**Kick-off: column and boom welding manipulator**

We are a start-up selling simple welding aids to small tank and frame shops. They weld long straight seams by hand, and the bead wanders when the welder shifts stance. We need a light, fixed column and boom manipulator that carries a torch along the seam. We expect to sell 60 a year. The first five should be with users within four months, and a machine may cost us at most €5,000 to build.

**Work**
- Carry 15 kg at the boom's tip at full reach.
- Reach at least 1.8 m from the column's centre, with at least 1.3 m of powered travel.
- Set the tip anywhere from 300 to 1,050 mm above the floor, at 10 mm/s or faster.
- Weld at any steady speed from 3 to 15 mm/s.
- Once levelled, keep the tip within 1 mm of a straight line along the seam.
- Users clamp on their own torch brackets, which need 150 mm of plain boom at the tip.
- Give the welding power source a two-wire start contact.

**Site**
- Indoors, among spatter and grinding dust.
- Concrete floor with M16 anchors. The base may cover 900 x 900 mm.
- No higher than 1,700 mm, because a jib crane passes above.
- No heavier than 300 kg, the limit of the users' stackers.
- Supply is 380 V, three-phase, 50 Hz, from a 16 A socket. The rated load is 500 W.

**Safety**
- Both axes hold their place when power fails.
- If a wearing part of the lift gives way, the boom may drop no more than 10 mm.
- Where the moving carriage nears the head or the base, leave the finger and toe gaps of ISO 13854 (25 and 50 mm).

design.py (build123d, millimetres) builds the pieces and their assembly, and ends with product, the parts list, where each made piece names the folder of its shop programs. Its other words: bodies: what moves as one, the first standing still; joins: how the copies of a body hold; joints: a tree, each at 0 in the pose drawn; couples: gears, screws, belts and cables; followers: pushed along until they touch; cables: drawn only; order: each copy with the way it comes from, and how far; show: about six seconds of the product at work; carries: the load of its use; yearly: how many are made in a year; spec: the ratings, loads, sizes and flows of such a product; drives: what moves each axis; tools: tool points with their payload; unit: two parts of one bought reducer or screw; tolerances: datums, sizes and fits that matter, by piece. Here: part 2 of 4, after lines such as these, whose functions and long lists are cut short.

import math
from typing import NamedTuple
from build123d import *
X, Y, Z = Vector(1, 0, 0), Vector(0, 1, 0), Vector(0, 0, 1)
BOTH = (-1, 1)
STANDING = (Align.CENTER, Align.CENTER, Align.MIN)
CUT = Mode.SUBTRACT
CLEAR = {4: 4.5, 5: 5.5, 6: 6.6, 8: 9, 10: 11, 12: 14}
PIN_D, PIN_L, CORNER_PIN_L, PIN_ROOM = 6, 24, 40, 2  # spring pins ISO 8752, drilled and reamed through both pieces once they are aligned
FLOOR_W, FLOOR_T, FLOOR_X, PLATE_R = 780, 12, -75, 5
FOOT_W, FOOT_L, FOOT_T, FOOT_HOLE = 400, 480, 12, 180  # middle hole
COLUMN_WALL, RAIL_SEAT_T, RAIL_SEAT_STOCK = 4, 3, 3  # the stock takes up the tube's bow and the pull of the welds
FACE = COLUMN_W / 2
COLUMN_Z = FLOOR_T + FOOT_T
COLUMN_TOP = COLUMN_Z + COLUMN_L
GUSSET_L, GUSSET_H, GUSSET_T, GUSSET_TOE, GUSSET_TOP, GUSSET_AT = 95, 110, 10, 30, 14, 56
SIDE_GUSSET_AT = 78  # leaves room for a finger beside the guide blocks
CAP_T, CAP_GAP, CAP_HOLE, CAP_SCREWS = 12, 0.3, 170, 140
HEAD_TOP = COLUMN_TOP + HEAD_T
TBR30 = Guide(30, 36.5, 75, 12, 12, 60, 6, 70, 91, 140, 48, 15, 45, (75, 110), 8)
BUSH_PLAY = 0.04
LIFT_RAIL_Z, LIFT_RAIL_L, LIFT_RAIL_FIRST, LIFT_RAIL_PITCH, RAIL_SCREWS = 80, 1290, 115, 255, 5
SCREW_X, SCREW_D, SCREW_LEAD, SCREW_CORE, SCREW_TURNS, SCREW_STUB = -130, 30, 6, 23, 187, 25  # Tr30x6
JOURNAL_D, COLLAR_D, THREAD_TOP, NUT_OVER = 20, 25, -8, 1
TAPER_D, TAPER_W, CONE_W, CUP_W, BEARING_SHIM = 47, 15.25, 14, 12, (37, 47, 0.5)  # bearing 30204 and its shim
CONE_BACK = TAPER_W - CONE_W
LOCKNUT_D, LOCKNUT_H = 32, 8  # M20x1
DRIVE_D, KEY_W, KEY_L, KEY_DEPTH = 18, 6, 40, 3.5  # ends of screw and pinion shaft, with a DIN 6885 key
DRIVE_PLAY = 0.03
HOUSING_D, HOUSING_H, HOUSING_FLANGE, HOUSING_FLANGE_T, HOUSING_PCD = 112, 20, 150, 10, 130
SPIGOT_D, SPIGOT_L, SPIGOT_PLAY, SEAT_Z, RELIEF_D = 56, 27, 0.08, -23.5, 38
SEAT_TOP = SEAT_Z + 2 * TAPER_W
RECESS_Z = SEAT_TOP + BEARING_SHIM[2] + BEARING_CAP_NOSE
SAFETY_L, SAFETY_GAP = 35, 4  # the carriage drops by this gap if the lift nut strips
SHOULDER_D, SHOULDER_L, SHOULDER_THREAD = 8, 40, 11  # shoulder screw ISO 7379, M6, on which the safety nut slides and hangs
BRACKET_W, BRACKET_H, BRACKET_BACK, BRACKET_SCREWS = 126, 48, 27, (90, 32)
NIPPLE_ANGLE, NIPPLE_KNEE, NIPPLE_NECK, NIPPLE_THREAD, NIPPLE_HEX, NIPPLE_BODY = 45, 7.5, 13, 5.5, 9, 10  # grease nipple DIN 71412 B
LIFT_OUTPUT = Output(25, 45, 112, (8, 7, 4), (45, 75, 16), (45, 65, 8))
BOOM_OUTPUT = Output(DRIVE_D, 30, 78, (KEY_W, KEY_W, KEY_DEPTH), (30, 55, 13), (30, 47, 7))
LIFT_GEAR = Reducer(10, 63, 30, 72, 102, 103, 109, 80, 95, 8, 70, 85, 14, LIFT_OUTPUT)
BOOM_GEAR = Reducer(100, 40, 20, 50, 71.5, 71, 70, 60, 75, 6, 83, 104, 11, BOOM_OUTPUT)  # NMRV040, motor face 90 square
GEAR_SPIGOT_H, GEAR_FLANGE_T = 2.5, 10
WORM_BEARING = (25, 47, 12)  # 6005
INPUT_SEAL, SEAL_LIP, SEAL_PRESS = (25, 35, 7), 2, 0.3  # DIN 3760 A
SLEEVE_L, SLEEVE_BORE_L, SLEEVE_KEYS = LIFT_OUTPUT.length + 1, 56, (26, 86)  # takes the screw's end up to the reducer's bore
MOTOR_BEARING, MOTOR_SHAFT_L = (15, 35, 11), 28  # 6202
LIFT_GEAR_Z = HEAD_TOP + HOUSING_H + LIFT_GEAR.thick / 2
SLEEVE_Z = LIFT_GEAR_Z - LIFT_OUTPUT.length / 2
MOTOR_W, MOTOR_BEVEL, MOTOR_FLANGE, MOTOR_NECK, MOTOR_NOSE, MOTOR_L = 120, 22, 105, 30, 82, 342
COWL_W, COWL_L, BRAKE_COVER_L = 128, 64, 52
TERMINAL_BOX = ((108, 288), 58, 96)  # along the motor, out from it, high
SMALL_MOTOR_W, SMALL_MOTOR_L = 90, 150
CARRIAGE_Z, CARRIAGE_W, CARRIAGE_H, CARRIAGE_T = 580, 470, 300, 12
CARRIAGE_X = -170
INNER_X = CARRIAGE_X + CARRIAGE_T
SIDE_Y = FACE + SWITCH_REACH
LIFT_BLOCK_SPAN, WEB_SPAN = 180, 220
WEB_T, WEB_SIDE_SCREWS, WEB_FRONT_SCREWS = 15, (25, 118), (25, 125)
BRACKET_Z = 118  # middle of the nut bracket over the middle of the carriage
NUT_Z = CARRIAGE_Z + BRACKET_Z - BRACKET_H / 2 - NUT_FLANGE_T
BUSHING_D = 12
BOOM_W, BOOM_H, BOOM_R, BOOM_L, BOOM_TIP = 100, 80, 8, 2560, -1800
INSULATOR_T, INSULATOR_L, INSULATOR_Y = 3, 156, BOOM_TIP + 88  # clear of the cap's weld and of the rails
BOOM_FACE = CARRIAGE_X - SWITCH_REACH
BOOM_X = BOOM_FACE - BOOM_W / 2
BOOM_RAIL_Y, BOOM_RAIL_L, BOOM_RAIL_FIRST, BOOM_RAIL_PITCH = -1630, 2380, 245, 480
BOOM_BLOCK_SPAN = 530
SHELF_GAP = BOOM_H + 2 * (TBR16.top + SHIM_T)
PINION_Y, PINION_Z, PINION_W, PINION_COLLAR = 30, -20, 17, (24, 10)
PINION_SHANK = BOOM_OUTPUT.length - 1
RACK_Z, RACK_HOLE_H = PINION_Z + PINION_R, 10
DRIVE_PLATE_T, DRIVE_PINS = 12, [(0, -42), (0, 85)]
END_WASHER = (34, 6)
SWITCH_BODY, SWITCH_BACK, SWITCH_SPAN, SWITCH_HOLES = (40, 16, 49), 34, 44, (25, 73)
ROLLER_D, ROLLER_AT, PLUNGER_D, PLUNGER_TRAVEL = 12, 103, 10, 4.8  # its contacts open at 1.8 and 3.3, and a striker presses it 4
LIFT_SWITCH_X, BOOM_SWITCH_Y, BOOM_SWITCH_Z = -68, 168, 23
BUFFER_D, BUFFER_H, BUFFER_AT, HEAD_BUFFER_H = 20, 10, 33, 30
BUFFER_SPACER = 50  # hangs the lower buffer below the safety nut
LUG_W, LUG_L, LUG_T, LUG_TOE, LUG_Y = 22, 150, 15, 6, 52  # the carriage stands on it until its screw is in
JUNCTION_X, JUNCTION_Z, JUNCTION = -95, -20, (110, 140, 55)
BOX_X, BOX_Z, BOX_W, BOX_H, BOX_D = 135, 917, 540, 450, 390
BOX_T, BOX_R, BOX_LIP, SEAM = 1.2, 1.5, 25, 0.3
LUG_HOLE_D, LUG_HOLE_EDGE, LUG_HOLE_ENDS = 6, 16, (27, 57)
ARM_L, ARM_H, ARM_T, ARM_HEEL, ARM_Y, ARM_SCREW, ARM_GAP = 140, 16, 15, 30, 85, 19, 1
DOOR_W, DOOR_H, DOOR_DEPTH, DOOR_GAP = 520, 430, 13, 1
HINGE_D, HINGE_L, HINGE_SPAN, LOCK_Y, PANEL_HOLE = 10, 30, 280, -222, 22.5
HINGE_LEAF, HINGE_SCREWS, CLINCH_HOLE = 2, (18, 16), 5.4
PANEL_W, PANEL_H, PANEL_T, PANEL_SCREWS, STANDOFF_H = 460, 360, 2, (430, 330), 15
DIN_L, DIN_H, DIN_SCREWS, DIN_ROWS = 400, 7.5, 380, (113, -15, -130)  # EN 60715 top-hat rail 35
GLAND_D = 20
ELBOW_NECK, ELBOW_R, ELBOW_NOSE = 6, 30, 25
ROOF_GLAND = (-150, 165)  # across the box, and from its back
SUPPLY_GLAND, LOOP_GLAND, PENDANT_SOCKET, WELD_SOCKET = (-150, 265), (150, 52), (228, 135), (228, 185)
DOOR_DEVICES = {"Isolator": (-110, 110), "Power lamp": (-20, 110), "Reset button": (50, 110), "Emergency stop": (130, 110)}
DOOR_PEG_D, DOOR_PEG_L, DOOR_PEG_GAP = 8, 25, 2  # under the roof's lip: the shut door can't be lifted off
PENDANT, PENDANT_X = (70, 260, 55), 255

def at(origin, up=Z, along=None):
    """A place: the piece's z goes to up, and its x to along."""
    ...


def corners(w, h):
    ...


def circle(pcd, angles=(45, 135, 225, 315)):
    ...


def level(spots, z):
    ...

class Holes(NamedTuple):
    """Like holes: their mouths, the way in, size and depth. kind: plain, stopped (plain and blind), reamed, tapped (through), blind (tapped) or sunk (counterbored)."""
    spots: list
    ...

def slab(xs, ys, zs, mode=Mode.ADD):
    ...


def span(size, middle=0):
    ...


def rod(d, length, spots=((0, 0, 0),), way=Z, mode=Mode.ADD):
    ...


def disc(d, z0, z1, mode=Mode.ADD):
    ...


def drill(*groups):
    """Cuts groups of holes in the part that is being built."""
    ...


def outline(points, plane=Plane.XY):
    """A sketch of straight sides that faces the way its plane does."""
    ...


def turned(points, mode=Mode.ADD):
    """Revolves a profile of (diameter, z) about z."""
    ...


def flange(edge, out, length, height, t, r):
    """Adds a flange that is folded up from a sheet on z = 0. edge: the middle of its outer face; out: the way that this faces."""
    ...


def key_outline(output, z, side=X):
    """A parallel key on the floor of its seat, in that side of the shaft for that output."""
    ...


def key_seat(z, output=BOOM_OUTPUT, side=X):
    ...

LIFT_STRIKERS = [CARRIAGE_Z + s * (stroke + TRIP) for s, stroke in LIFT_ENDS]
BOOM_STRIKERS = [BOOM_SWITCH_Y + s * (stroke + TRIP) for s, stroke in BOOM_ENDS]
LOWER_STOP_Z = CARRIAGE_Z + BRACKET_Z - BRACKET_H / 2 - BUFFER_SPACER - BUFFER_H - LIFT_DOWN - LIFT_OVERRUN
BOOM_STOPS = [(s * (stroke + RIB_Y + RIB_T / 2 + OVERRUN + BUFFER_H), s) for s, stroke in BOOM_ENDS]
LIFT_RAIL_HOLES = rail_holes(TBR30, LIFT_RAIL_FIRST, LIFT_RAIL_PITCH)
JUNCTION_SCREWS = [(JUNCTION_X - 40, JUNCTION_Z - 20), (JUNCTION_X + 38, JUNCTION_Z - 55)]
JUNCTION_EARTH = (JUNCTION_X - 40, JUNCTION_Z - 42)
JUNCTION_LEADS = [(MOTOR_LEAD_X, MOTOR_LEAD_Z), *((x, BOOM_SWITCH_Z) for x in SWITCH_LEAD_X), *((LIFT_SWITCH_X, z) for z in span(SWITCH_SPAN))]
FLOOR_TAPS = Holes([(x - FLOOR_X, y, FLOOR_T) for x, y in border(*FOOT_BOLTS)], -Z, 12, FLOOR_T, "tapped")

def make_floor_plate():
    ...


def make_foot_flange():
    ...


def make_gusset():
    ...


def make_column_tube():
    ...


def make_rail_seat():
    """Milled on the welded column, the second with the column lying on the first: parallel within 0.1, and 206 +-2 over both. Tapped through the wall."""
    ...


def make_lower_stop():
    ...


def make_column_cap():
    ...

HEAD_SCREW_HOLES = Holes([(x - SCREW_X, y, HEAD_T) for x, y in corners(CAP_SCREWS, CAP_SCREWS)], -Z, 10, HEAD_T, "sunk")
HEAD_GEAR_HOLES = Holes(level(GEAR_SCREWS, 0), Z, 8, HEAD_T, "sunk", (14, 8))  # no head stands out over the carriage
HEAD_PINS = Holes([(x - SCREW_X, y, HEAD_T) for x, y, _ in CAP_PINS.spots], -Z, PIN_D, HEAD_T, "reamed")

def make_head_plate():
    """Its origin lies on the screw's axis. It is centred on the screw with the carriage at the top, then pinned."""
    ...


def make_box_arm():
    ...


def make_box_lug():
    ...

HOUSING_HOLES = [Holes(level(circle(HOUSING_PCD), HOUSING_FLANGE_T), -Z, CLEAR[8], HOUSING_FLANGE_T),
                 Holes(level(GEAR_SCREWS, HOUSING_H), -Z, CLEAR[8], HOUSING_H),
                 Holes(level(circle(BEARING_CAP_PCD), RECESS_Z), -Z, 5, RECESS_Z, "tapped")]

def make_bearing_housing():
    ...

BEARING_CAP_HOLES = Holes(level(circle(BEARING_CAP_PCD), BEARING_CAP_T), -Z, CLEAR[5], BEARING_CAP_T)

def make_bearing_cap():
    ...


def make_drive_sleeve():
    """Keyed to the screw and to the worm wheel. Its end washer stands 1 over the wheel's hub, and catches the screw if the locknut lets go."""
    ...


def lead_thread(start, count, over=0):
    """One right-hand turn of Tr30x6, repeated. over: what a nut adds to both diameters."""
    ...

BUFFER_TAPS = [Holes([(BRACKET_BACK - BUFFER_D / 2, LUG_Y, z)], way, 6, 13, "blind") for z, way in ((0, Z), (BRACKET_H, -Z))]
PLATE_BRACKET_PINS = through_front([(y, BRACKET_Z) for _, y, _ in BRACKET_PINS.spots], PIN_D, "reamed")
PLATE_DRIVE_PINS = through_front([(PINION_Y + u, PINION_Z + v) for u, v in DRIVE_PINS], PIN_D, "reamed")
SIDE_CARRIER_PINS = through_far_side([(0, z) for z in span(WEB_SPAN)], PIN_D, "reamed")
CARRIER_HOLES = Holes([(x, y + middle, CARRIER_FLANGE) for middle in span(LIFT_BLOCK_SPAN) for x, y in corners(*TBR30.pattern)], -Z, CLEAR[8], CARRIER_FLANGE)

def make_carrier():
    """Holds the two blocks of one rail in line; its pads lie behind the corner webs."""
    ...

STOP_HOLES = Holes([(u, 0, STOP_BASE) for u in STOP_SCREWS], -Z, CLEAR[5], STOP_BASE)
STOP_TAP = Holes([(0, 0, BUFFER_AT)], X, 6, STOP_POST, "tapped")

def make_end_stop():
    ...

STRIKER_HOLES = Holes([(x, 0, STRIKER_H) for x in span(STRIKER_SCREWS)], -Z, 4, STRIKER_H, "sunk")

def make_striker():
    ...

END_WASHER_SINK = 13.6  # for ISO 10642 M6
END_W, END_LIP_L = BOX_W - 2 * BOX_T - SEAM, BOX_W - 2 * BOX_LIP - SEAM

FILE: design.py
END_D, END_RELIEF = BOX_D - 2 * BOX_T - SEAM, (2, BOX_T + BOX_R + 1)
ROOF_HOLES = [ROOF_GLAND]
FLOOR_HOLES = [(-across, depth) for across, depth in (SUPPLY_GLAND, LOOP_GLAND, PENDANT_SOCKET, WELD_SOCKET)]


def box_end_flat(glands):
    """The part of roof or floor that stays flat: y runs from the back of the box to the lip."""
    with BuildSketch() as sketch:
        with Locations((0, BOX_T + END_D / 2)):
            RectangleRounded(END_W, END_D, BOX_R)
        with Locations((0, BOX_D)):
            Rectangle(END_LIP_L + 2 * END_RELIEF[0], 2 * END_RELIEF[1], mode=CUT)
        with Locations(glands):
            Circle((GLAND_D + 0.5) / 2, mode=CUT)
    return sketch.sketch


def box_end(glands):
    with BuildPart() as part:
        extrude(box_end_flat(glands), BOX_T)
        flange((0, BOX_D, 0), Y, END_LIP_L, BOX_LIP, BOX_T, BOX_R)
    return part.part


def make_box_roof():
    return box_end(ROOF_HOLES)


def make_box_floor():
    return box_end(FLOOR_HOLES)


DOOR_RELIEF = BOX_T + BOX_R + 1
DOOR_HOLES = Holes([(-x, y, 0) for x, y in [(LOCK_Y, 0), *DOOR_DEVICES.values()]], Z, PANEL_HOLE, BOX_T)


def make_door():
    wide, high = DOOR_W - 2 * DOOR_RELIEF, DOOR_H - 2 * DOOR_RELIEF
    with BuildPart() as part:
        Box(wide, high, BOX_T, align=STANDING)
        for s in BOTH:
            flange((s * DOOR_W / 2, 0, 0), X * s, high, DOOR_DEPTH, BOX_T, BOX_R)
            flange((0, s * DOOR_H / 2, 0), Y * s, wide, DOOR_DEPTH, BOX_T, BOX_R)
        drill(DOOR_HOLES)
    return part.part


PANEL_HOLES = Holes([(x, y, PANEL_T) for y in DIN_ROWS for x in span(DIN_SCREWS)], -Z, CLINCH_HOLE, PANEL_T)


def make_mounting_plate():
    with BuildPart() as part:
        with BuildSketch():
            RectangleRounded(PANEL_W, PANEL_H, PLATE_R)
            with Locations(corners(*PANEL_SCREWS)):
                Circle(7.5 / 2, mode=CUT)
        extrude(amount=PANEL_T)
        drill(PANEL_HOLES)
    return part.part


# ---- Bought: fasteners ----

def hexagon(across, z0, z1, mode=Mode.ADD):
    with BuildSketch(Plane.XY.offset(z0)) as sketch:
        RegularPolygon(across / 2, 6, major_radius=False)
    extrude(sketch.sketch, z1 - z0, mode=mode)


def shank(d, length):
    return [(0, -length), (d - 1.2, -length), (d, 0.6 - length)]


def make_cap_screw(d, length):
    head, socket = {4: (7, 3), 5: (8.5, 4), 6: (10, 5), 8: (13, 6), 10: (16, 8)}[d]
    with BuildPart() as part:
        turned([*shank(d, length), (d, 0), (head, 0), (head, 0.9 * d), (0.9 * head, d), (0, d)])
        hexagon(socket, 0.45 * d, d, CUT)
    return part.part


def make_button_screw(d, length):
    head, high, socket = {4: (7.6, 2.2, 2.5), 5: (9.5, 2.75, 3), 6: (10.5, 3.3, 4), 8: (14, 4.4, 5)}[d]
    with BuildPart() as part:
        with BuildSketch(Plane.XZ):
            with BuildLine():
                rim, crown = (head / 2, 0.15 * high), (0.4 * d, high)
                Polyline(crown, (0, high), *((u / 2, z) for u, z in shank(d, length)), (d / 2, 0), (head / 2, 0), rim)
                RadiusArc(crown, rim, 0.6 * head)
            make_face()
        revolve(axis=Axis.Z)
        hexagon(socket, 0.4 * high, high, CUT)
    return part.part


def make_countersunk_screw(d, length):
    with BuildPart() as part:
        turned([*shank(d, length), (d, -0.62 * d), (2.24 * d, 0), (0, 0)])
        hexagon(4, -0.44 * d, 0, CUT)
    return part.part


def make_hex_bolt(d, length):
    across, high = {6: (10, 4), 12: (18, 7.5)}[d]
    with BuildPart() as part:
        hexagon(across, 0, high)
        turned([(0, 0), (across, 0), (1.2 * across, 0.2 * high), (1.2 * across, 0.8 * high), (across, high), (0, high)], Mode.INTERSECT)
        turned([*shank(d, length), (d, 0), (0, 0)])
    return part.part


WASHER = {5: (5.3, 10, 1), 6: (6.4, 12, 1.6), 8: (8.4, 16, 1.6), 10: (10.5, 20, 2), 12: (13, 30, 6)}


def make_ring(bore, outside, width):
    with BuildPart() as part:
        disc(outside, 0, width)
        disc(bore, 0, width, CUT)
    return part.part


def make_spring_pin(d, length):
    """Drawn as its hole closes it; free, it is 0.4 to 0.7 larger."""
    with BuildPart() as part:
        disc(d, 0, length)
        chamfer(part.edges().filter_by(GeomType.CIRCLE), 0.1 * d)
        disc(0.6 * d, 0, length, CUT)
        slab(span(0.4), (0, d), (0, length), CUT)
    return part.part


def make_shoulder_screw():
    """Its shoulder seats on z = 0."""
    head, high = 13, 5.5
    with BuildPart() as part:
        turned([*shank(6, SHOULDER_THREAD), (6, 0), (0, 0)])
        disc(SHOULDER_D, 0, SHOULDER_L)
        disc(head, SHOULDER_L, SHOULDER_L + high)
        hexagon(4, SHOULDER_L + 2, SHOULDER_L + high, CUT)
    return part.part


def make_key(output):
    with BuildPart() as part:
        extrude(key_outline(output, 0), output.key[1])
    return part.part


def make_grease_nipple():
    """Its taper thread is tightened until the head points up: the grease gun comes in over the corner web."""
    knee = Pos(0, 0, NIPPLE_KNEE) * Rot(NIPPLE_ANGLE, 0, 0)
    with BuildPart() as head:
        turned([(0, 0), (4.5, 0), (4.5, 7), (6.5, 9), (6.5, 10), (4, NIPPLE_NECK), (0, NIPPLE_NECK)])
    with BuildPart() as part:
        disc(6, -NIPPLE_THREAD, 0)
        hexagon(NIPPLE_HEX, 0, NIPPLE_BODY)
        with Locations(knee):
            add(head.part)
            Cylinder(1, NIPPLE_NECK, align=STANDING, mode=CUT)
        disc(2.5, -NIPPLE_THREAD, NIPPLE_KNEE + 1, CUT)
    return part.part


def make_insulator(wide):
    """One of four strips that close round the boom's end."""
    with BuildPart() as part:
        Box(wide, INSULATOR_L, INSULATOR_T, align=STANDING)
    return part.part


def make_buffer_spacer():
    with BuildPart() as part:
        hexagon(10, 0, BUFFER_SPACER)
        disc(6, -12, 0)
        disc(6, BUFFER_SPACER - 14, BUFFER_SPACER, CUT)
    return part.part


def make_buffer(high):
    with BuildPart() as part:
        disc(BUFFER_D, 0, high)
        fillet(part.edges().group_by(Axis.Z)[-1], 2)
        disc(6, -12, 0)
    return part.part


# ---- Bought: guides. The rail's seat is y = 0, and it runs along z ----

def make_rail_support(guide, length, holes):
    half = [(guide.foot / 2, 0), (guide.foot / 2, guide.foot_t), (guide.neck * 1.1, guide.foot_t),
            (guide.neck / 2, guide.centre - 0.55 * guide.shaft), (guide.neck / 2, guide.centre)]
    with BuildPart() as part:
        extrude(outline([*half, *((-x, y) for x, y in half[::-1])]), length)
        rod(guide.shaft, length, [(0, guide.centre, 0)], mode=CUT)
        drill(Holes([(x, 0, z) for x, z in holes], Y, guide.screw + 1, guide.foot_t))
    return part.part


def make_rail_shaft(guide, length):
    with BuildPart() as part:
        rod(guide.shaft, length, [(0, guide.centre, 0)])
        chamfer(part.edges().filter_by(GeomType.CIRCLE), 1)
    return part.part


def open_side(guide):
    """Cuts the opening through which the rail's support passes."""
    extrude(outline([(0, guide.centre), (-0.75 * guide.centre, 0), (0.75 * guide.centre, 0)]), guide.length, both=True, mode=CUT)


def bush_peg(guide, mode):
    """The tip of the set screw that locks the bushing in its block."""
    rod(4, 3, [(0, guide.centre + guide.bush / 2 - 2, 0)], Y, mode)


def block_taps(guide):
    return Holes([(x, guide.top, z) for x, z in corners(*guide.pattern)], -Y, guide.thread, guide.flange, "tapped")


def make_guide_block(guide):
    under, waist = guide.top - guide.flange, guide.pattern[0] / 2 - 0.7 * guide.thread
    half = [(waist - 4, guide.top - guide.height), (waist, under), (guide.width / 2, under), (guide.width / 2, guide.top - 1), (guide.width / 2 - 1, guide.top)]
    with BuildPart() as part:
        extrude(outline([*half, *((-x, y) for x, y in half[::-1])]), guide.length / 2, both=True)
        rod(guide.bush, guide.length, [(0, guide.centre, -guide.length / 2)], mode=CUT)
        open_side(guide)
        bush_peg(guide, Mode.ADD)
        drill(block_taps(guide))
    return part.part


def make_ball_bushing(guide):
    length = guide.length - 2
    with BuildPart() as part:
        rod(guide.bush, length, [(0, guide.centre, -length / 2)])
        rod(guide.shaft + BUSH_PLAY, length, [(0, guide.centre, -length / 2)], mode=CUT)
        open_side(guide)
        bush_peg(guide, CUT)
    return part.part


# ---- Bought: lead screw and its bearings ----

THREAD_START = THREAD_TOP - SCREW_TURNS * SCREW_LEAD
SCREW_KEY_Z = SLEEVE_Z + SLEEVE_KEYS[0] - HEAD_TOP - SEAT_Z
LOCK_THREAD = (2 * TAPER_W - 3.5, 2 * TAPER_W + LOCKNUT_H + 0.5)


def make_lead_screw():
    """Rolled stock with machined ends, too long for the lathe. Its origin lies level with the lower cup's seat."""
    with BuildPart() as part:
        disc(JOURNAL_D, THREAD_START - SCREW_STUB, THREAD_START)
        disc(JOURNAL_D, 0, LOCK_THREAD[1])
        disc(DRIVE_D - DRIVE_PLAY, LOCK_THREAD[1], SCREW_KEY_Z + KEY_L / 2 + 5)
        chamfer(part.edges().group_by(Axis.Z)[0] + part.edges().group_by(Axis.Z)[-1], 1)
        disc(SCREW_CORE - 1, THREAD_TOP, 0)
        disc(COLLAR_D, THREAD_TOP + 3, CONE_BACK)
        key_seat(SCREW_KEY_Z)
        add(lead_thread(THREAD_START, SCREW_TURNS), clean=False)
    return part.part


def race(z, play=0):
    return 35.5 + z / 2 + play, z


def make_taper_cone():
    """Inner ring and rollers."""
    with BuildPart() as part:
        turned([(JOURNAL_D, CONE_BACK), (28, CONE_BACK), (28, 2), race(2), race(13), (30, 13), (30, TAPER_W), (JOURNAL_D, TAPER_W)])
    return part.part


def make_taper_cup():
    with BuildPart() as part:
        turned([race(0, BUSH_PLAY), (TAPER_D, 0), (TAPER_D, CUP_W), race(CUP_W, BUSH_PLAY)])
    return part.part


def make_locknut():
    with BuildPart() as part:
        turned([(JOURNAL_D, 0), (27, 0), (LOCKNUT_D, 1.5), (LOCKNUT_D, LOCKNUT_H), (JOURNAL_D, LOCKNUT_H)])
        with PolarLocations(LOCKNUT_D / 2, 4):
            Box(4, 4, LOCKNUT_H, align=STANDING, mode=CUT)
    return part.part


# ---- Bought: worm reducers ----

def worm_seats(gear):
    """Where the two bearings of the worm begin along x."""
    return -gear.half + 8, gear.half - 8 - WORM_BEARING[2]


def output_seat(gear):
    """Where each bearing of the wheel begins, from the middle."""
    return gear.thick / 2 + GEAR_SPIGOT_H - gear.output.seal[2] - gear.output.bearing[2] - 1


def gear_taps(gear):
    if gear is LIFT_GEAR:
        return [Holes(level(circle(gear.pcd, range(0, 360, 45)), s * gear.thick / 2), Z * -s, gear.thread, 16, "tapped") for s in BOTH]
    return [*(Holes(level(circle(gear.pcd), s * gear.thick / 2), Z * -s, gear.thread, 12, "tapped") for s in BOTH),
            Holes([(gear.reach, y - gear.centres, z) for y, z in circle(gear.motor_pcd)], -X, 6, GEAR_FLANGE_T, "tapped")]


def make_gear_case(gear):
    cheek, post, fin, fins = 9, 16, 3, int(gear.thick // 45)
    half, top, worm_y = gear.half, gear.thick / 2, -gear.centres
    depth, middle = half + gear.far, (half - gear.far) / 2
    face = (gear.reach - GEAR_FLANGE_T, worm_y, 0)
    with BuildPart() as part:
        with BuildSketch(Plane.XY.offset(-top), Plane.XY.offset(top - cheek)):
            with Locations((0, middle)):
                RectangleRounded(2 * half, depth, 7)
        extrude(amount=cheek)
        disc(2 * half - 16, -top, top)
        slab(span(2 * half - 8), (5 - gear.far, 0.45 * half), (-top, top))
        for s in BOTH:
            slab(span(post, s * (half - post / 2 - 2)), (2 - gear.far, post - gear.far), (-top, top))
        for k in range(-fins, fins + 1):
            slab(span(2 * half - post), (1 - gear.far, 0), span(fin, 14 * k))
        rod(min(gear.thick - 2 * cheek - 2, 66), half + face[0], [(-half, worm_y, 0)], X)
        if gear is LIFT_GEAR:
            rod(MOTOR_FLANGE, GEAR_FLANGE_T, [face], X)
            drill(Holes([(gear.reach, y + worm_y, z) for y, z in circle(gear.motor_pcd)], -X, CLEAR[6], GEAR_FLANGE_T))
            with BuildSketch(Plane.XY.offset(-top), Plane.XY.offset(top - 4)):  # pockets between the ribs of both cheeks
                with Locations((0, middle)):
                    RectangleRounded(2 * half - 12, depth - 12, 30)
                Circle(HOUSING_D / 2, mode=CUT)
                for angle in (0, 45, 90, 135):
                    Rectangle(4 * half, 5, rotation=angle, mode=CUT)
            extrude(amount=4, mode=CUT)
            rod(WORM_BEARING[1] + 5, 2, [(-half, worm_y, 0)], -X)  # end cap of the worm
            rod(post, gear.thick, [(s * (half - 9), half - 9, -top) for s in BOTH])  # bosses of the corner holes
            slab((0, face[0]), span(6, worm_y), span(gear.thick - 2 * cheek))  # ribs of the motor flange
        else:
            slab((face[0], gear.reach), span(SMALL_MOTOR_W, worm_y), span(SMALL_MOTOR_W))
        disc(gear.spigot - SPIGOT_PLAY, -top - GEAR_SPIGOT_H, top + GEAR_SPIGOT_H)
        drill(Holes([(s * (half - 9), half - 9, -top) for s in BOTH], Z, CLEAR[gear.thread], gear.thick),
              Holes([(s * (half - 10), -gear.far, z) for s in BOTH for z in span(34)], Y, gear.thread, 7))
        drill(*gear_taps(gear))
        disc(2 * gear.centres - gear.worm + 8, -15, 15, CUT)
        disc(gear.output.hub + 8, -top, top, CUT)
        rod(max(gear.worm, WORM_BEARING[0]) + 4, half + gear.reach - 4, [(4 - half, worm_y, 0)], X, CUT)
        rod(*WORM_BEARING[1:], [(x, worm_y, 0) for x in worm_seats(gear)], X, CUT)
        rod(*INPUT_SEAL[1:], [(half, worm_y, 0)], X, CUT)
        rod(gear.pilot, 3, [(gear.reach, worm_y, 0)], -X, CUT)
        for s in BOTH:
            rod(*gear.output.bearing[1:], [(0, 0, s * output_seat(gear))], Z * s, CUT)
            rod(*gear.output.seal[1:], [(0, 0, s * (top + GEAR_SPIGOT_H))], Z * -s, CUT)
    return part.part


def make_lip_seal(bore, outside, width):
    """Drawn free: the lip is under the shaft's size and the rim over its seat's. The open side, +z, faces the oil."""
    rim = outside + SEAL_PRESS
    with BuildPart() as part:
        turned([(bore + 2, 0), (rim, 0), (rim, width), (outside - 3, width), (outside - 3, 3), (bore + 5, 3), (bore + 4, width - 1), (bore + 1, width - 1),
                (bore - SEAL_LIP, width - 2.5), (bore - SEAL_LIP, width - 3.5)])
    return part.part


def make_worm(gear):
    """Along z, from the motor's face; its thread is drawn as the pitch cylinder."""
    with BuildPart() as part:
        disc(WORM_BEARING[0] - BUSH_PLAY, worm_seats(gear)[0] - gear.reach, -4)
        disc(WORM_BEARING[0] + 3, *span(2 * worm_seats(gear)[1] - 0.1, -gear.reach))
        disc(40, *span(gear.centres, -gear.reach), CUT)
        disc(gear.worm, *span(gear.centres, -gear.reach))
        disc(gear.bore, -MOTOR_SHAFT_L - 2, 0, CUT)
        slab((0, gear.bore / 2 + 2.3), span(4), (-MOTOR_SHAFT_L - 2, 0), CUT)
    return part.part


def make_worm_wheel(gear):
    """A bronze rim on the hollow output shaft; its teeth are drawn as the pitch surface."""
    pitch = 2 * gear.centres - gear.worm
    bore, hub, length, (wide, high, deep) = gear.output[:4]
    ends = span(length)
    with BuildPart() as part:
        disc(pitch + 2, -11, 11)
        Torus(gear.centres, gear.worm / 2 + 0.2, mode=CUT)
        disc(hub + 6, *span(2 * output_seat(gear) - 0.1))
        disc(hub - BUSH_PLAY, *ends)
        disc(bore, *ends, CUT)
        slab((0, bore / 2 + high - deep + 0.3), span(wide), ends, CUT)
    return part.part


# ---- Bought: motors, along z from the flange's face ----

class Motor(NamedTuple):
    """The active parts: stator and air-gap diameters, the stack, the room round the windings, and where the bearings begin."""
    stator: float
    gap: float
    stack: tuple
    room: tuple
    seats: tuple
    fan: float


LIFT_MOTOR = Motor(108, 66, (150, 240), (50, 320), (39, 320), 392)
BOOM_MOTOR = Motor(80, 46, (38, 90), (17, 111), (6, 111), 132)
BRAKE = (88, MOTOR_L, MOTOR_L + 42)
LIFT_MOTOR_GLAND = (-90, -TERMINAL_BOX[2] / 2 - 18, 225)
BOOM_MOTOR_GLAND = (0, 69, 68)


def bevelled_square(side, bevel, z):
    with BuildSketch(Plane.XY.offset(z)) as sketch:
        Rectangle(side, side)
        chamfer(sketch.vertices(), bevel)
        fillet(sketch.vertices(), 10)
    return sketch.sketch


def hollow_motor(motor):
    disc(motor.stator, *motor.room, CUT)
    disc(MOTOR_BEARING[0] + 1, -3, motor.fan, CUT)
    rod(*MOTOR_BEARING[1:], [(0, 0, z) for z in motor.seats], mode=CUT)


LIFT_MOTOR_TAPS = Holes(level(circle(LIFT_GEAR.motor_pcd), 0), Z, 6, 13, "tapped")


def make_lift_motor_frame():
    (start, end), out, high = TERMINAL_BOX
    with BuildPart() as part:
        disc(MOTOR_W - 2, MOTOR_NECK, MOTOR_NOSE)
        fillet(part.edges().group_by(Axis.Z)[0], 10)
        disc(MOTOR_FLANGE, 0, MOTOR_NECK + 4)
        disc(LIFT_GEAR.pilot - SPIGOT_PLAY, -2.5, 0)
        extrude(bevelled_square(MOTOR_W, MOTOR_BEVEL, MOTOR_NOSE), MOTOR_L - MOTOR_NOSE)
        for d, length in ((13, 12), (8, 16)):  # lugs of the end shield, and the heads of its tie bolts
            rod(d, length, level(circle(MOTOR_W + 4), MOTOR_NOSE), -Z)
        with BuildSketch(Plane(origin=(10 - MOTOR_W / 2, 0, (start + end) / 2), x_dir=Z, z_dir=-X)):
            RectangleRounded(end - start - 4, high - 4, 6)
        extrude(amount=out)
        slab((-MOTOR_W / 2 - out, -MOTOR_W / 2 - 2), span(high - 12), (start + 6, end - 6), CUT)
        slab((-MOTOR_W / 2 - 40, -MOTOR_W / 2), span(36), span(60, LIFT_MOTOR_GLAND[2]))  # terminal board
        slab((-MOTOR_W / 2 - 22, -MOTOR_W / 2), span(40), span(44, start + 45))  # brake rectifier
        rod(24, 22, [LIFT_MOTOR_GLAND], Y)
        rod(11, 26, [LIFT_MOTOR_GLAND], Y, CUT)
        hollow_motor(LIFT_MOTOR)
        drill(LIFT_MOTOR_TAPS)
    return part.part


def make_terminal_lid():
    (start, end), out, high = TERMINAL_BOX
    with BuildPart() as part:
        with BuildSketch(Plane(origin=(10 - MOTOR_W / 2 - out, 0, (start + end) / 2), x_dir=Z, z_dir=-X)):
            RectangleRounded(end - start, high, 8)
        extrude(amount=10)
        fillet(part.edges().group_by(Axis.X)[0], 3)
        slab((3 - MOTOR_W / 2 - out, -MOTOR_W / 2), span(high - 12), (start + 6, end - 6), CUT)
    return part.part


def make_fan_cowl():
    start, wall = MOTOR_L - 6, 2
    with BuildPart() as part:
        extrude(bevelled_square(COWL_W, MOTOR_BEVEL + 2, start), COWL_L + 6)
        fillet(part.edges().group_by(Axis.Z)[-1], 4)
        extrude(bevelled_square(MOTOR_W, MOTOR_BEVEL, start), COWL_L + 6 - wall, mode=CUT)
        disc(104, start, MOTOR_L + COWL_L, CUT)
    return part.part


def make_cowl_end():
    start = MOTOR_L + COWL_L
    end = start + BRAKE_COVER_L
    with BuildPart() as part:
        turned([(0, start), (110, start), (100, end - 24), (62, end), (0, end)])
        fillet(part.edges().filter_by(GeomType.CIRCLE).sort_by(Axis.Z)[1:], 14)
        turned([(0, start), (106, start), (95, end - 26), (59, end - 3), (0, end - 3)], CUT)
        with Locations((0, 0, end)), GridLocations(8, 0, 5, 1):
            Box(4, 34, 8, mode=CUT)  # air inlet
    return part.part


def make_brake():
    """Coil, springs and pressure plate round the rotor's friction disc."""
    d, start, end = BRAKE
    with BuildPart() as part:
        disc(d, start, end)
        disc(d - 16, start, start + 8, CUT)
        disc(24, start, end, CUT)
    return part.part


def make_stator(motor):
    start, end = motor.stack
    with BuildPart() as part:
        disc(motor.stator - 10, start - 18, end + 18)
        disc(motor.gap + 0.6, start - 18, end + 18, CUT)
        fillet(part.edges().filter_by(GeomType.CIRCLE), 5)
        turned([(motor.gap + 0.6, start), (motor.stator, start), (motor.stator, end), (motor.gap + 0.6, end)])
    return part.part


def make_rotor(motor, gear):
    with BuildPart() as part:
        disc(gear.bore, -MOTOR_SHAFT_L, 0)
        slab((0, gear.bore / 2 + 2), span(4), (2 - MOTOR_SHAFT_L, -6))  # key
        disc(MOTOR_BEARING[0] - BUSH_PLAY, 0, motor.fan + 12)
        disc(20, motor.room[0] + 0.05, motor.room[1] - 0.05)
        disc(motor.gap, *motor.stack)
        disc(motor.stator - 8, motor.fan, motor.fan + 2)
        with Locations((0, 0, motor.fan)), PolarLocations(motor.stator / 4, 7):
            Box(motor.stator / 2 - 12, 2, 12, align=STANDING)
        if motor is LIFT_MOTOR:
            disc(BRAKE[0] - 20, BRAKE[1] + 0.2, BRAKE[1] + 7.8)
    return part.part


def make_boom_motor_frame():
    x, y, z = BOOM_MOTOR_GLAND
    with BuildPart() as part:
        with BuildSketch():
            RectangleRounded(SMALL_MOTOR_W, SMALL_MOTOR_W, 6)
            with Locations(circle(BOOM_GEAR.motor_pcd)):
                Circle(CLEAR[6] / 2, mode=CUT)
        extrude(amount=GEAR_FLANGE_T)
        disc(BOOM_GEAR.pilot - SPIGOT_PLAY, -2.5, 0)
        disc(SMALL_MOTOR_W - 2, 0, SMALL_MOTOR_L)
        fillet(part.edges().group_by(Axis.Z)[-1], 4)
        slab(span(50), (40, y + 13), (z + 14, z + 58))  # terminal box and its gland
        rod(18, 14, [BOOM_MOTOR_GLAND])
        rod(8, 26, [BOOM_MOTOR_GLAND], mode=CUT)
        hollow_motor(BOOM_MOTOR)
        disc(BOOM_MOTOR.stator + 2, BOOM_MOTOR.fan - 4, SMALL_MOTOR_L - 2, CUT)
        with Locations((0, 0, SMALL_MOTOR_L)), GridLocations(8, 0, 6, 1):
            Box(4, 50, 6, mode=CUT)
    return part.part


# ---- Bought: switches and wiring parts ----

def make_limit_switch():
    """In the coordinates of its bracket, but for x, which starts from the switch's own middle."""
    w, t, h = SWITCH_BODY
    top = SWITCH_BACK + h
    with BuildPart() as part:
        slab(span(w), span(t), (SWITCH_BACK, top))
        fillet(part.edges().filter_by(Axis.Y), 3)
        disc(PLUNGER_D + 5, top, top + 9)
        disc(PLUNGER_D + 0.1, top, top + 9, CUT)
        disc(PLUNGER_D + 3, top - 2 - PLUNGER_TRAVEL, top, CUT)
        drill(Holes([(x, -t / 2, SWITCH_HOLES[1]) for x in span(SWITCH_HOLES[0])], Y, CLEAR[4], t))
    return part.part


def make_switch_plunger():
    top = SWITCH_BACK + SWITCH_BODY[2]
    with BuildPart() as part:
        disc(PLUNGER_D + 2, top - 2, top)
        disc(PLUNGER_D, top, ROLLER_AT)
        rod(ROLLER_D, 5, [(0, -2.5, ROLLER_AT)], Y)
    return part.part


def make_bushing():
    with BuildPart() as part:
        disc(BUSHING_D + 0.5, -CARRIAGE_T, 0)  # drawn free: its hole squeezes it
        disc(BUSHING_D + 3, 0, 1.5)
        disc(BUSHING_D - 3, -CARRIAGE_T, 1.5, CUT)
    return part.part


def make_gland():
    with BuildPart() as part:
        turned([(0, -9), (GLAND_D, -9), (GLAND_D, 8), (23, 8), (23, 20), (16, 25), (0, 25)])
        hexagon(24, 0, 4)
        hexagon(24, 8, 17)
        disc(11, -9, 25, CUT)
    return part.part


def make_elbow_gland():
    """Turns its cable toward +x."""
    nose = Vector(ELBOW_R, 0, ELBOW_NECK + ELBOW_R)
    with BuildPart() as part:
        with BuildSketch(Plane.XY.offset(ELBOW_NECK)):
            Circle(GLAND_D / 2 - 1)
            Circle(5.5, mode=CUT)
        revolve(axis=Axis((ELBOW_R, 0, ELBOW_NECK), Y), revolution_arc=90)
        disc(GLAND_D, -9, 0)
        hexagon(24, 0, ELBOW_NECK)
        rod(23, ELBOW_NOSE, [nose], X)
        disc(11, -9, ELBOW_NECK, CUT)
        rod(11, ELBOW_NOSE, [nose], X, CUT)
    return part.part


def make_gland_nut():
    with BuildPart() as part:
        hexagon(26, 0, 6)
        disc(GLAND_D, 0, 6, CUT)
    return part.part


def make_panel_socket():
    with BuildPart() as part:
        disc(GLAND_D, -12, 12)
        disc(26, 0, 3)
        disc(16, 3, 12, CUT)
        slab((7, 9), span(2), (3, 12))  # keying rib
    return part.part


def make_pendant_plug():
    with BuildPart() as part:
        turned([(0, 3), (16, 3), (16, 12), (GLAND_D, 12), (GLAND_D, 4), (25, 4), (25, 16), (20, 18), (20, 36), (12, 44), (0, 44)])
        slab((6.9, 9), span(2.2), (3, 12), CUT)
    return part.part


def make_pendant():
    """Stop, speed knob, and buttons for up, down, in, out and weld."""
    w, h, deep = PENDANT
    with BuildPart() as part:
        with BuildSketch():
            RectangleRounded(w, h, 10)
        extrude(amount=deep)
        fillet(part.edges().group_by(Axis.Z)[-1], 5)
        rod(22, 8, [(0, 15 - 30 * k, deep) for k in range(5)])
        rod(20, 16, [(0, 52, deep), (0, 98, deep)])
        rod(40, 10, [(0, 98, deep + 16)])
    return part.part


def make_mains_plug():
    with BuildPart() as part:
        turned([(0, 0), (22, 0), (30, 20), (56, 45), (62, 45), (62, 95), (56, 95), (56, 132), (50, 132), (50, 98), (0, 98)])
        rod(5, 30, level(circle(26, range(0, 360, 72)), 98))
    return part.part


JUNCTION_WALL, JUNCTION_GLAND, STRIP_H = 3, (JUNCTION_Z + 42, 38), 32
LID_TAPS = Holes([(JUNCTION_X + x, y - JUNCTION_Z, JUNCTION[2]) for x, y in corners(JUNCTION[0] - 12, JUNCTION[1] - 12)], -Z, 4, 12, "tapped")


def make_junction_box():
    """In the coordinates of the far side plate's outer face, with its terminal strip."""
    w, h, deep = JUNCTION
    with BuildPart() as part:
        with BuildSketch():
            with Locations((JUNCTION_X, -JUNCTION_Z)):
                RectangleRounded(w, h, 6)
        extrude(amount=deep)
        offset(amount=-JUNCTION_WALL, openings=part.faces().sort_by(Axis.Z)[-1])
        slab(span(w - 22, JUNCTION_X), span(10), (0, STRIP_H))
        rod(10, deep, LID_TAPS.spots, -Z)
        drill(LID_TAPS,
              Holes([(x, -z, 0) for x, z in JUNCTION_LEADS], Z, BUSHING_D - 3, JUNCTION_WALL),
              Holes([(x, -z, 0) for x, z in JUNCTION_SCREWS], Z, CLEAR[5], JUNCTION_WALL),
              Holes([(JUNCTION_EARTH[0], -JUNCTION_EARTH[1], 0)], Z, 14, JUNCTION_WALL),  # the earth screw clamps metal only
              Holes([(JUNCTION_X + w / 2, -JUNCTION_GLAND[0], JUNCTION_GLAND[1])], -X, GLAND_D + 0.5, JUNCTION_WALL))
    return part.part


def make_junction_lid():
    w, h, deep = JUNCTION
    with BuildPart() as part:
        with BuildSketch(Plane.XY.offset(deep)):
            with Locations((JUNCTION_X, -JUNCTION_Z)):
                RectangleRounded(w, h, 6)
        extrude(amount=JUNCTION_WALL)
        drill(Holes(LID_TAPS.spots, Z, CLEAR[4], JUNCTION_WALL))
    return part.part


# Switchgear: row, place along the rail, width, height, depth, poles
SWITCHGEAR = {
    "Leakage breaker": (0, -145, 72, 82, 70, 4), "Phase relay": (0, -90, 23, 82, 70, 3), "Fuse holder": (0, -52, 36, 82, 66, 2),
    "Main contactor": (0, -2, 45, 78, 86, 4), "Motor breaker": (0, 52, 45, 88, 78, 3), "Up contactor": (0, 106, 45, 78, 86, 4),
    "Down contactor": (0, 154, 45, 78, 86, 4), "Transformer": (1, -115, 90, 88, 92, 4), "In relay": (1, -25, 27, 76, 66, 3),
    "Out relay": (1, 15, 27, 76, 66, 3), "Inverter": (1, 85, 68, 110, 120, 6), "Terminal row": (2, 25, 260, 50, 46, 26), "Earth bar": (2, -145, 60, 44, 30, 6),
    "Control fuse": (1, -50, 18, 82, 66, 1), "Inverter fuse": (1, 138, 18, 82, 66, 1)}


def rail_clip(w):
    slab(span(w), span(35), (-1, 0), CUT)
    slab(span(w), span(32), (-4, -1), CUT)


def make_switchgear(name):
    _, _, w, h, deep, poles = SWITCHGEAR[name]
    step = 0.7 * deep
    with BuildPart() as part:
        slab(span(w), span(h), (-4, step))
        slab(span(w), span(0.55 * h), (step, deep))
        with Locations((0, 0, step)), GridLocations(w / poles, 0.78 * h, poles, 2):
            Cylinder(2.5, 8, mode=CUT)  # terminal screws
        rail_clip(w)
    return part.part


END_CLAMP = (9, 44, 30)
END_CLAMPS = [[("Leakage breaker", -1), ("Down contactor", 1)], [("Transformer", -1), ("Transformer", 1), ("Inverter", -1), ("Inverter", 1), ("Inverter fuse", 1)],
              [("Earth bar", -1), ("Terminal row", 1)]]


def make_end_clamp():
    w, h, deep = END_CLAMP
    with BuildPart() as part:
        slab(span(w), span(h), (-4, deep))
        disc(6, deep - 8, deep, CUT)  # its clamping screw
        rail_clip(w)
    return part.part


def make_din_rail():
    half = [(13.5, 0), (13.5, DIN_H - 1), (17.5, DIN_H - 1), (17.5, DIN_H), (12.5, DIN_H), (12.5, 1)]
    with BuildPart() as part:
        extrude(outline([*half, *((-y, z) for y, z in half[::-1])], Plane.YZ), DIN_L / 2, both=True)
        drill(Holes([(x, 0, 0) for x in span(DIN_SCREWS)], Z, 5.2, 1))
    return part.part


BARREL_D, BARREL_L = 22, 40


def make_door_device(head, high):
    """A 22 mm operator; the door's outer face is z = 0."""
    with BuildPart() as part:
        disc(head, high - 10, high)
        fillet(part.edges().group_by(Axis.Z)[-1], 3)
        disc(BARREL_D, -BARREL_L, high - 10)
        disc(30, 0, 3)
    return part.part


def make_isolator():
    with BuildPart() as part:
        Box(64, 64, 6, align=STANDING)
        fillet(part.edges().filter_by(Axis.Z), 6)
        disc(46, 6, 16)
        slab(span(12), span(52), (16, 32))
        disc(BARREL_D, -BARREL_L, 0)
    return part.part


def make_ring_nut():
    with BuildPart() as part:
        hexagon(27, 0, 5)
        disc(BARREL_D, 0, 5, CUT)
    return part.part


LOCK_GRIP = DOOR_DEPTH + DOOR_GAP + BOX_T
LOCK_END = LOCK_GRIP + 4


def make_lock_housing():
    with BuildPart() as part:
        disc(28, 0, 12)
        disc(19, 4, 12, CUT)
        disc(BARREL_D, 0.1 - LOCK_GRIP, 0)
        disc(12.1, -LOCK_GRIP, 4, CUT)
    return part.part


def make_lock_spindle():
    """Its 8 mm square lies sunk in the housing: only the cabinet key turns it."""
    with BuildPart() as part:
        disc(18, 4.1, 6)
        slab(span(8), span(8), (6, 12))
        disc(12, -LOCK_GRIP, 4.1)
        slab(span(8), span(8), (1.5 - LOCK_END, 0))
        disc(4, -LOCK_END, 12 - LOCK_END, CUT)
    return part.part


def make_lock_cam():
    """Ramps of 3 in 8 draw the door on to its seal."""
    half = [(13, -LOCK_END), (13, -LOCK_GRIP - 3), (5, -LOCK_GRIP)]
    with BuildPart() as part:
        extrude(outline([*half, *((-y, z) for y, z in half[::-1])], Plane.YZ.offset(-34)), 44)
        slab(span(8), span(8), (1.5 - LOCK_END, 0), CUT)
        disc(CLEAR[4], -LOCK_END, 0, CUT)
    return part.part


HINGE_X, HINGE_OUT = DOOR_W / 2 + HINGE_D / 2 + 1, HINGE_D / 2 + 2

def make_hinge_pin():
    """The half that is screwed to the box's side; its axis is z, and its leaf runs toward -x."""
    side = BOX_W / 2 - HINGE_X
    with BuildPart() as part:
        disc(HINGE_D, -HINGE_L, 0)
        slab((-HINGE_OUT - HINGE_SCREWS[0] - 8, -3), (side, side + HINGE_LEAF), (-HINGE_L, 0))
        slab((0.5 - HINGE_OUT, 0), (0, HINGE_D / 2), (-HINGE_L, 0))
        drill(Holes([(-HINGE_OUT - HINGE_SCREWS[0], side, z) for z in span(HINGE_SCREWS[1], -HINGE_L / 2)], Y, 5, HINGE_LEAF))
        disc(6, 0, HINGE_L - 8)
        chamfer(part.edges().group_by(Axis.Z)[-1], 1)
    return part.part


def make_hinge_barrel():
    with BuildPart() as part:
        disc(HINGE_D, 0, HINGE_L)
        slab(span(6), (DOOR_W / 2 - HINGE_X, 0), (0, HINGE_L))
        disc(6.2, 0, HINGE_L - 4, CUT)
    return part.part


def make_blanking_plug():
    with BuildPart() as part:
        turned([(0, -1), (LUG_HOLE_D + 2, -1), (LUG_HOLE_D + 2, 0), (LUG_HOLE_D, 0), (LUG_HOLE_D, BOX_T), (LUG_HOLE_D + 1.2, BOX_T), (LUG_HOLE_D - 1, 4), (0, 4)])
    return part.part


def make_door_seal():
    """Drawn as the shut door squeezes it, by 29% of its 18: 90 N in all, 45 N at the latch."""
    with BuildPart() as part:
        with BuildSketch():
            RectangleRounded(DOOR_W - 6, DOOR_H - 6, 4)
            Rectangle(BOX_W - 2 * BOX_LIP, BOX_H - 2 * BOX_LIP, mode=CUT)
        extrude(amount=DOOR_DEPTH + DOOR_GAP - BOX_T)
    return part.part


def make_clinch_nut():
    with BuildPart() as part:
        turned([(4, -0.9), (CLINCH_HOLE, -0.9), (CLINCH_HOLE, 0), (7.9, 0), (7.9, 2), (4, 2)])
    return part.part


def make_standoff():
    with BuildPart() as part:
        disc(12, 0, STANDOFF_H)
        disc(6, 2, STANDOFF_H, CUT)
    return part.part


def make_door_peg():
    with BuildPart() as part:
        disc(DOOR_PEG_D, 0, DOOR_PEG_L)
        chamfer(part.edges().group_by(Axis.Z)[-1], 1)
    return part.part


def make_earth_stud():
    """With its toothed washer, ring terminal and nut."""
    with BuildPart() as part:
        disc(12, 0, 3)
        hexagon(10, 3, 8)
        disc(6, 8, 12)
    return part.part


# ---- Places ----

def seats(place, holes, rise=0):
    """The places of screws or washers at the mouths of holes in a placed piece."""
    rise -= holes.counterbore[1] if holes.kind == "sunk" else 0
    return [place * at(Vector(spot) - holes.way * rise, -holes.way) for spot in holes.spots]


def all_seats(places, holes, rise=0):
    return [seat for place in places for seat in seats(place, holes, rise)]


def placed(piece, places):
    return [place * piece for place in places]


FLIP, HALF_TURN = Rot(180, 0, 0), Rot(0, 0, 180)
FLOOR_AT = Pos(FLOOR_X, 0, 0)
GUSSETS = [at(Vector(x, y, COLUMN_Z) - out.cross(Z) * GUSSET_T / 2, out.cross(Z), out)
           for s in BOTH for x, y, out in ((SIDE_GUSSET_AT, s * FACE, Y * s), (FACE, s * GUSSET_AT, X))]
ARMS = [at((FACE, y + s * ARM_T / 2, BOX_Z + s * (BOX_H / 2 + ARM_GAP)), Y * -s) for s in BOTH for y in (-ARM_Y, ARM_Y)]
LIFT_RAILS = [at((0, s * (FACE + RAIL_SEAT_T), LIFT_RAIL_Z), Z, X * s) for s in BOTH]
LIFT_BLOCKS = [at((0, s * (FACE + RAIL_SEAT_T), z), Z, X * s) for s in BOTH for z in span(LIFT_BLOCK_SPAN, CARRIAGE_Z)]
CARRIERS = [rail * at((0, TBR30.top, CARRIAGE_Z - LIFT_RAIL_Z), Y) for rail in LIFT_RAILS]
CARRIER_SHIMS = [at((0, s * SIDE_Y, z), Y * -s, -X) for s in BOTH for z in span(WEB_SPAN, CARRIAGE_Z)]
HEAD_AT, HOUSING_AT = Pos(SCREW_X, 0, COLUMN_TOP), Pos(SCREW_X, 0, HEAD_TOP)
SCREW_AT = HOUSING_AT * Pos(0, 0, SEAT_Z)
TAPERS = [SCREW_AT, HOUSING_AT * Pos(0, 0, SEAT_TOP) * FLIP]
BEARING_CAP_AT = HOUSING_AT * Pos(0, 0, RECESS_Z)
LIFT_GEAR_AT, SLEEVE_AT = Pos(SCREW_X, 0, LIFT_GEAR_Z), Pos(SCREW_X, 0, SLEEVE_Z)
LIFT_MOTOR_AT = LIFT_GEAR_AT * at((LIFT_GEAR.reach, -LIFT_GEAR.centres, 0), X)

PLATE_AT = at((INNER_X, 0, CARRIAGE_Z), -X, -Y)
NEAR_AT, FAR_AT = (at((0, s * SIDE_Y, CARRIAGE_Z), Y * s) for s in BOTH)
WEBS = [at((INNER_X, s * SIDE_Y, z + s * WEB_T / 2), Z * -s) for s in BOTH for z in span(WEB_SPAN, CARRIAGE_Z)]
JUNCTION_AT = FAR_AT * Pos(0, 0, CARRIAGE_T)
BRACKET_AT = Pos(SCREW_X, 0, CARRIAGE_Z + BRACKET_Z - BRACKET_H / 2)
NUT_AT, SAFETY_AT = Pos(SCREW_X, 0, NUT_Z), Pos(SCREW_X, 0, NUT_Z - SAFETY_GAP - SAFETY_L)
SHELVES = [at((CARRIAGE_X, 0, CARRIAGE_Z + s * SHELF_GAP / 2), Z * s) for s in BOTH]
ANGLES = [at((LIFT_SWITCH_X, SIDE_Y, CARRIAGE_Z), -Y, -Z), at((CARRIAGE_X, BOOM_SWITCH_Y, CARRIAGE_Z + BOOM_SWITCH_Z), -X, Y)]
SWITCHES = [angle * Pos(u, 0, 0) for angle in ANGLES for u in span(SWITCH_SPAN)]
DRIVE_AT = at((CARRIAGE_X - DRIVE_PLATE_T, PINION_Y, CARRIAGE_Z + PINION_Z), X, Y)
BOOM_GEAR_AT = DRIVE_AT * Pos(0, 0, -BOOM_GEAR.thick / 2) * HALF_TURN
BOOM_MOTOR_AT = BOOM_GEAR_AT * at((BOOM_GEAR.reach, -BOOM_GEAR.centres, 0), X, -Z)
PINION_AT = BOOM_GEAR_AT * at((0, 0, -BOOM_OUTPUT.length / 2), -Z, -Y)
END_WASHERS = [BOOM_GEAR_AT * Pos(0, 0, BOOM_OUTPUT.length / 2), SLEEVE_AT * Pos(0, 0, SLEEVE_L)]
END_SCREWS = [place * Pos(0, 0, END_WASHER[1] - (END_WASHER_SINK - 2.24 * 6) / 2) for place in END_WASHERS]
GUARD_AT = BOOM_GEAR_AT * at((0, 0, -BOOM_GEAR.thick / 2), -Z)
LOCATING_PINS = [*seats(PLATE_AT, PLATE_BRACKET_PINS, -PIN_L), *seats(PLATE_AT, PLATE_DRIVE_PINS, -CARRIAGE_T),
                 *all_seats((NEAR_AT, FAR_AT), SIDE_CARRIER_PINS, -PIN_L), *seats(HEAD_AT, HEAD_PINS, -PIN_L)]

BOOM_RAILS = [at((BOOM_X, BOOM_RAIL_Y, CARRIAGE_Z + s * BOOM_H / 2), Y, X * -s) for s in BOTH]
BOOM_BLOCKS = [rail * Pos(0, 0, y - BOOM_RAIL_Y) for rail in BOOM_RAILS for y in span(BOOM_BLOCK_SPAN)]
BLOCK_SHIMS = [at((BOOM_X, y, CARRIAGE_Z + s * SHELF_GAP / 2), Z * -s) for s in BOTH for y in span(BOOM_BLOCK_SPAN)]
RACK_AT = at((BOOM_FACE, PINION_Y, CARRIAGE_Z + RACK_Z), X, Y)
STRIKERS = [*(at((LIFT_SWITCH_X, FACE, z), Y, Z) for z in LIFT_STRIKERS), *(at((BOOM_FACE, y, CARRIAGE_Z + BOOM_SWITCH_Z), X, Y) for y in BOOM_STRIKERS)]
STOPS = [at((BOOM_FACE, y, CARRIAGE_Z), X, Y * s) for y, s in BOOM_STOPS]

BOX_AT = at((BOX_X, 0, BOX_Z), X, Y)
DOOR_FACE = BOX_AT * Pos(0, 0, BOX_D + DOOR_GAP + DOOR_DEPTH)
DOOR_AT = DOOR_FACE * Rot(0, 180, 0)
LOCK_AT = DOOR_FACE * Pos(LOCK_Y, 0, 0)
HINGES = [Pos(BOX_X + BOX_D + HINGE_OUT, HINGE_X, z) for z in span(HINGE_SPAN, BOX_Z)]
PANEL_AT = BOX_AT * Pos(0, 0, BOX_T + STANDOFF_H)
RAIL_TOP = BOX_T + STANDOFF_H + PANEL_T + DIN_H
ROOF_OUT, SUPPLY_OUT, LOOP_OUT, SOCKET_AT, WELD_OUT = (
    at((BOX_X + depth, across, BOX_Z + s * BOX_H / 2), Z * s)
    for (across, depth), s in ((ROOF_GLAND, 1), (SUPPLY_GLAND, -1), (LOOP_GLAND, -1), (PENDANT_SOCKET, -1), (WELD_SOCKET, -1)))
JUNCTION_OUT = JUNCTION_AT * at((JUNCTION_X + JUNCTION[0] / 2, -JUNCTION_GLAND[0], JUNCTION_GLAND[1]), X)
GLANDS = [ROOF_OUT, SUPPLY_OUT, LOOP_OUT]
GLAND_NUTS = [place * FLIP * Pos(0, 0, JUNCTION_WALL if place is JUNCTION_OUT else BOX_T) for place in (*GLANDS, JUNCTION_OUT, SOCKET_AT, WELD_OUT)]
PENDANT_AT = at((PENDANT_X, BOX_W / 2, BOX_Z), Y, -X)
PLUG_AT = at((330, 560, 31), Y)


def on_rail(name):
    row, along = SWITCHGEAR[name][:2]
    return BOX_AT * Pos(along, DIN_ROWS[row], RAIL_TOP) * make_switchgear(name)


def beside(name, side):
    row, along, width = SWITCHGEAR[name][:3]
    return BOX_AT * Pos(along + side * (width + END_CLAMP[0]) / 2, DIN_ROWS[row], RAIL_TOP)


def on_door(name):
    return DOOR_FACE * Pos(*DOOR_DEVICES[name], 0)


def rail_seats(rails, guide, holes):
    return [rail * at((x, guide.foot_t, z), Y) for rail in rails for x, z in holes]


def output_bearings(place, gear):
    return [place * at((0, 0, s * output_seat(gear)), Z * s) for s in BOTH]


def output_seals(place, gear):
    return [place * at((0, 0, s * (gear.thick / 2 + GEAR_SPIGOT_H)), Z * -s) for s in BOTH]


def worm_bearings(place, gear):
    return [place * at((x, -gear.centres, 0), X) for x in worm_seats(gear)]


def input_seal(place, gear):
    return place * at((gear.half + INPUT_SEAL[2], -gear.centres, 0), -X)


if __name__ == "__main__":
    assembly = Compound(children=[
        FLOOR_AT * make_floor_plate(),  # Floor plate-1
        Pos(0, 0, FLOOR_T) * make_foot_flange(),  # Foot flange-1
        Pos(0, 0, COLUMN_Z) * make_column_tube(),  # Column tube-1
        *placed(make_gusset(), GUSSETS),  # Gusset
        Pos(0, 0, COLUMN_TOP - CAP_T) * make_column_cap(),  # Column cap-1
        *placed(make_box_lug(), ARMS[:2]),  # Box lug
        *placed(make_box_arm(), ARMS[2:]),  # Box arm
        *placed(make_rail_seat(), [at((0, s * FACE, LIFT_RAIL_Z), Y * s, Z) for s in BOTH]),  # Rail seat
        at((-FACE, LUG_Y - LUG_T / 2, LOWER_STOP_Z), Y, -X) * make_lower_stop(),  # Lower stop-1
        *placed(make_ring(*WASHER[12]), seats(FLOOR_AT, FLOOR_TAPS, FOOT_T)),  # Foot washer
        *placed(make_hex_bolt(12, 30), seats(FLOOR_AT, FLOOR_TAPS, FOOT_T + WASHER[12][2])),  # Foot bolt
        *placed(make_rail_support(TBR30, LIFT_RAIL_L, LIFT_RAIL_HOLES), LIFT_RAILS),  # Column rail support
        *placed(make_rail_shaft(TBR30, LIFT_RAIL_L), LIFT_RAILS),  # Column rail shaft
        *placed(make_cap_screw(6, 20), rail_seats(LIFT_RAILS, TBR30, LIFT_RAIL_HOLES)),  # Column rail screw
        *placed(make_striker(), STRIKERS),  # Striker
        *placed(make_cap_screw(4, 10), all_seats(STRIKERS, STRIKER_HOLES)),  # Striker screw
        *placed(make_end_stop(), STOPS),  # End stop
        *placed(make_cap_screw(5, 20), all_seats(STOPS, STOP_HOLES)),  # End stop screw
        seats(BRACKET_AT, BUFFER_TAPS[0])[0] * make_buffer_spacer(),  # Buffer spacer-1
        *placed(make_buffer(BUFFER_H), seats(BRACKET_AT, BUFFER_TAPS[0], BUFFER_SPACER) + all_seats(STOPS, STOP_TAP)),  # Buffer
        seats(BRACKET_AT, BUFFER_TAPS[1])[0] * make_buffer(HEAD_BUFFER_H),  # Head buffer-1
        *placed(make_spring_pin(PIN_D, PIN_L), LOCATING_PINS),  # Locating pin

        HEAD_AT * make_head_plate(),  # Head plate-1
        *placed(make_cap_screw(10, 20), seats(HEAD_AT, HEAD_SCREW_HOLES)),  # Head screw
        HOUSING_AT * make_bearing_housing(),  # Bearing housing-1
        *placed(make_cap_screw(8, 20), seats(HOUSING_AT, HOUSING_HOLES[0])),  # Housing screw
        SCREW_AT * make_lead_screw(),  # Lead screw-1
        *placed(make_taper_cup(), TAPERS),  # Taper bearing cup
        *placed(make_taper_cone(), TAPERS),  # Taper bearing cone
        HOUSING_AT * Pos(0, 0, SEAT_TOP - CONE_BACK) * make_locknut(),  # Locknut-1
        HOUSING_AT * Pos(0, 0, SEAT_TOP) * make_ring(*BEARING_SHIM),  # Bearing shim-1
        BEARING_CAP_AT * make_bearing_cap(),  # Bearing cap-1
        *placed(make_button_screw(5, 12), seats(BEARING_CAP_AT, BEARING_CAP_HOLES)),  # Bearing cap screw, thread lock
        *placed(make_key(BOOM_OUTPUT), [SCREW_AT * Pos(0, 0, SCREW_KEY_Z), PINION_AT * Pos(0, 0, -PINION_SHANK / 2)]),  # Parallel key
        SLEEVE_AT * make_drive_sleeve(),  # Drive sleeve-1
        SLEEVE_AT * Pos(0, 0, SLEEVE_KEYS[1]) * HALF_TURN * make_key(LIFT_OUTPUT),  # Sleeve key-1
        END_SCREWS[1] * make_countersunk_screw(6, 16),  # Sleeve screw, thread lock-1
        LIFT_GEAR_AT * make_gear_case(LIFT_GEAR),  # Lift reducer case-1
        LIFT_GEAR_AT * HALF_TURN * make_worm_wheel(LIFT_GEAR),  # Lift worm wheel-1
        LIFT_MOTOR_AT * make_worm(LIFT_GEAR),  # Lift worm-1
        *placed(make_ring(*LIFT_OUTPUT.bearing), output_bearings(LIFT_GEAR_AT, LIFT_GEAR)),  # Lift output bearing
        *placed(make_lip_seal(*LIFT_OUTPUT.seal), output_seals(LIFT_GEAR_AT, LIFT_GEAR)),  # Lift output seal
        *placed(make_ring(*WORM_BEARING), worm_bearings(LIFT_GEAR_AT, LIFT_GEAR)),  # Lift worm bearing
        input_seal(LIFT_GEAR_AT, LIFT_GEAR) * make_lip_seal(*INPUT_SEAL),  # Lift input seal-1
        *placed(make_cap_screw(8, 40), seats(HEAD_AT, HEAD_GEAR_HOLES)),  # Lift reducer screw
        LIFT_MOTOR_AT * make_lift_motor_frame(),  # Lift motor frame-1
        LIFT_MOTOR_AT * make_stator(LIFT_MOTOR),  # Lift stator-1
        LIFT_MOTOR_AT * make_rotor(LIFT_MOTOR, LIFT_GEAR),  # Lift rotor-1
        *placed(make_ring(*MOTOR_BEARING), [LIFT_MOTOR_AT * Pos(0, 0, z) for z in LIFT_MOTOR.seats]),  # Lift motor bearing
        LIFT_MOTOR_AT * make_brake(),  # Lift brake-1
        LIFT_MOTOR_AT * make_fan_cowl(),  # Motor cowl-1
        LIFT_MOTOR_AT * make_cowl_end(),  # Cowl end-1
        LIFT_MOTOR_AT * make_terminal_lid(),  # Terminal box lid-1
        *placed(make_hex_bolt(6, 20), seats(LIFT_MOTOR_AT, LIFT_MOTOR_TAPS, GEAR_FLANGE_T)),  # Lift motor bolt

        *placed(make_guide_block(TBR30), LIFT_BLOCKS),  # Lift guide block
        *placed(make_ball_bushing(TBR30), LIFT_BLOCKS),  # Lift ball bushing
        *placed(make_carrier(), CARRIERS),  # Carrier
        *placed(make_cap_screw(8, 25), all_seats(CARRIERS, CARRIER_HOLES)),  # Carrier screw
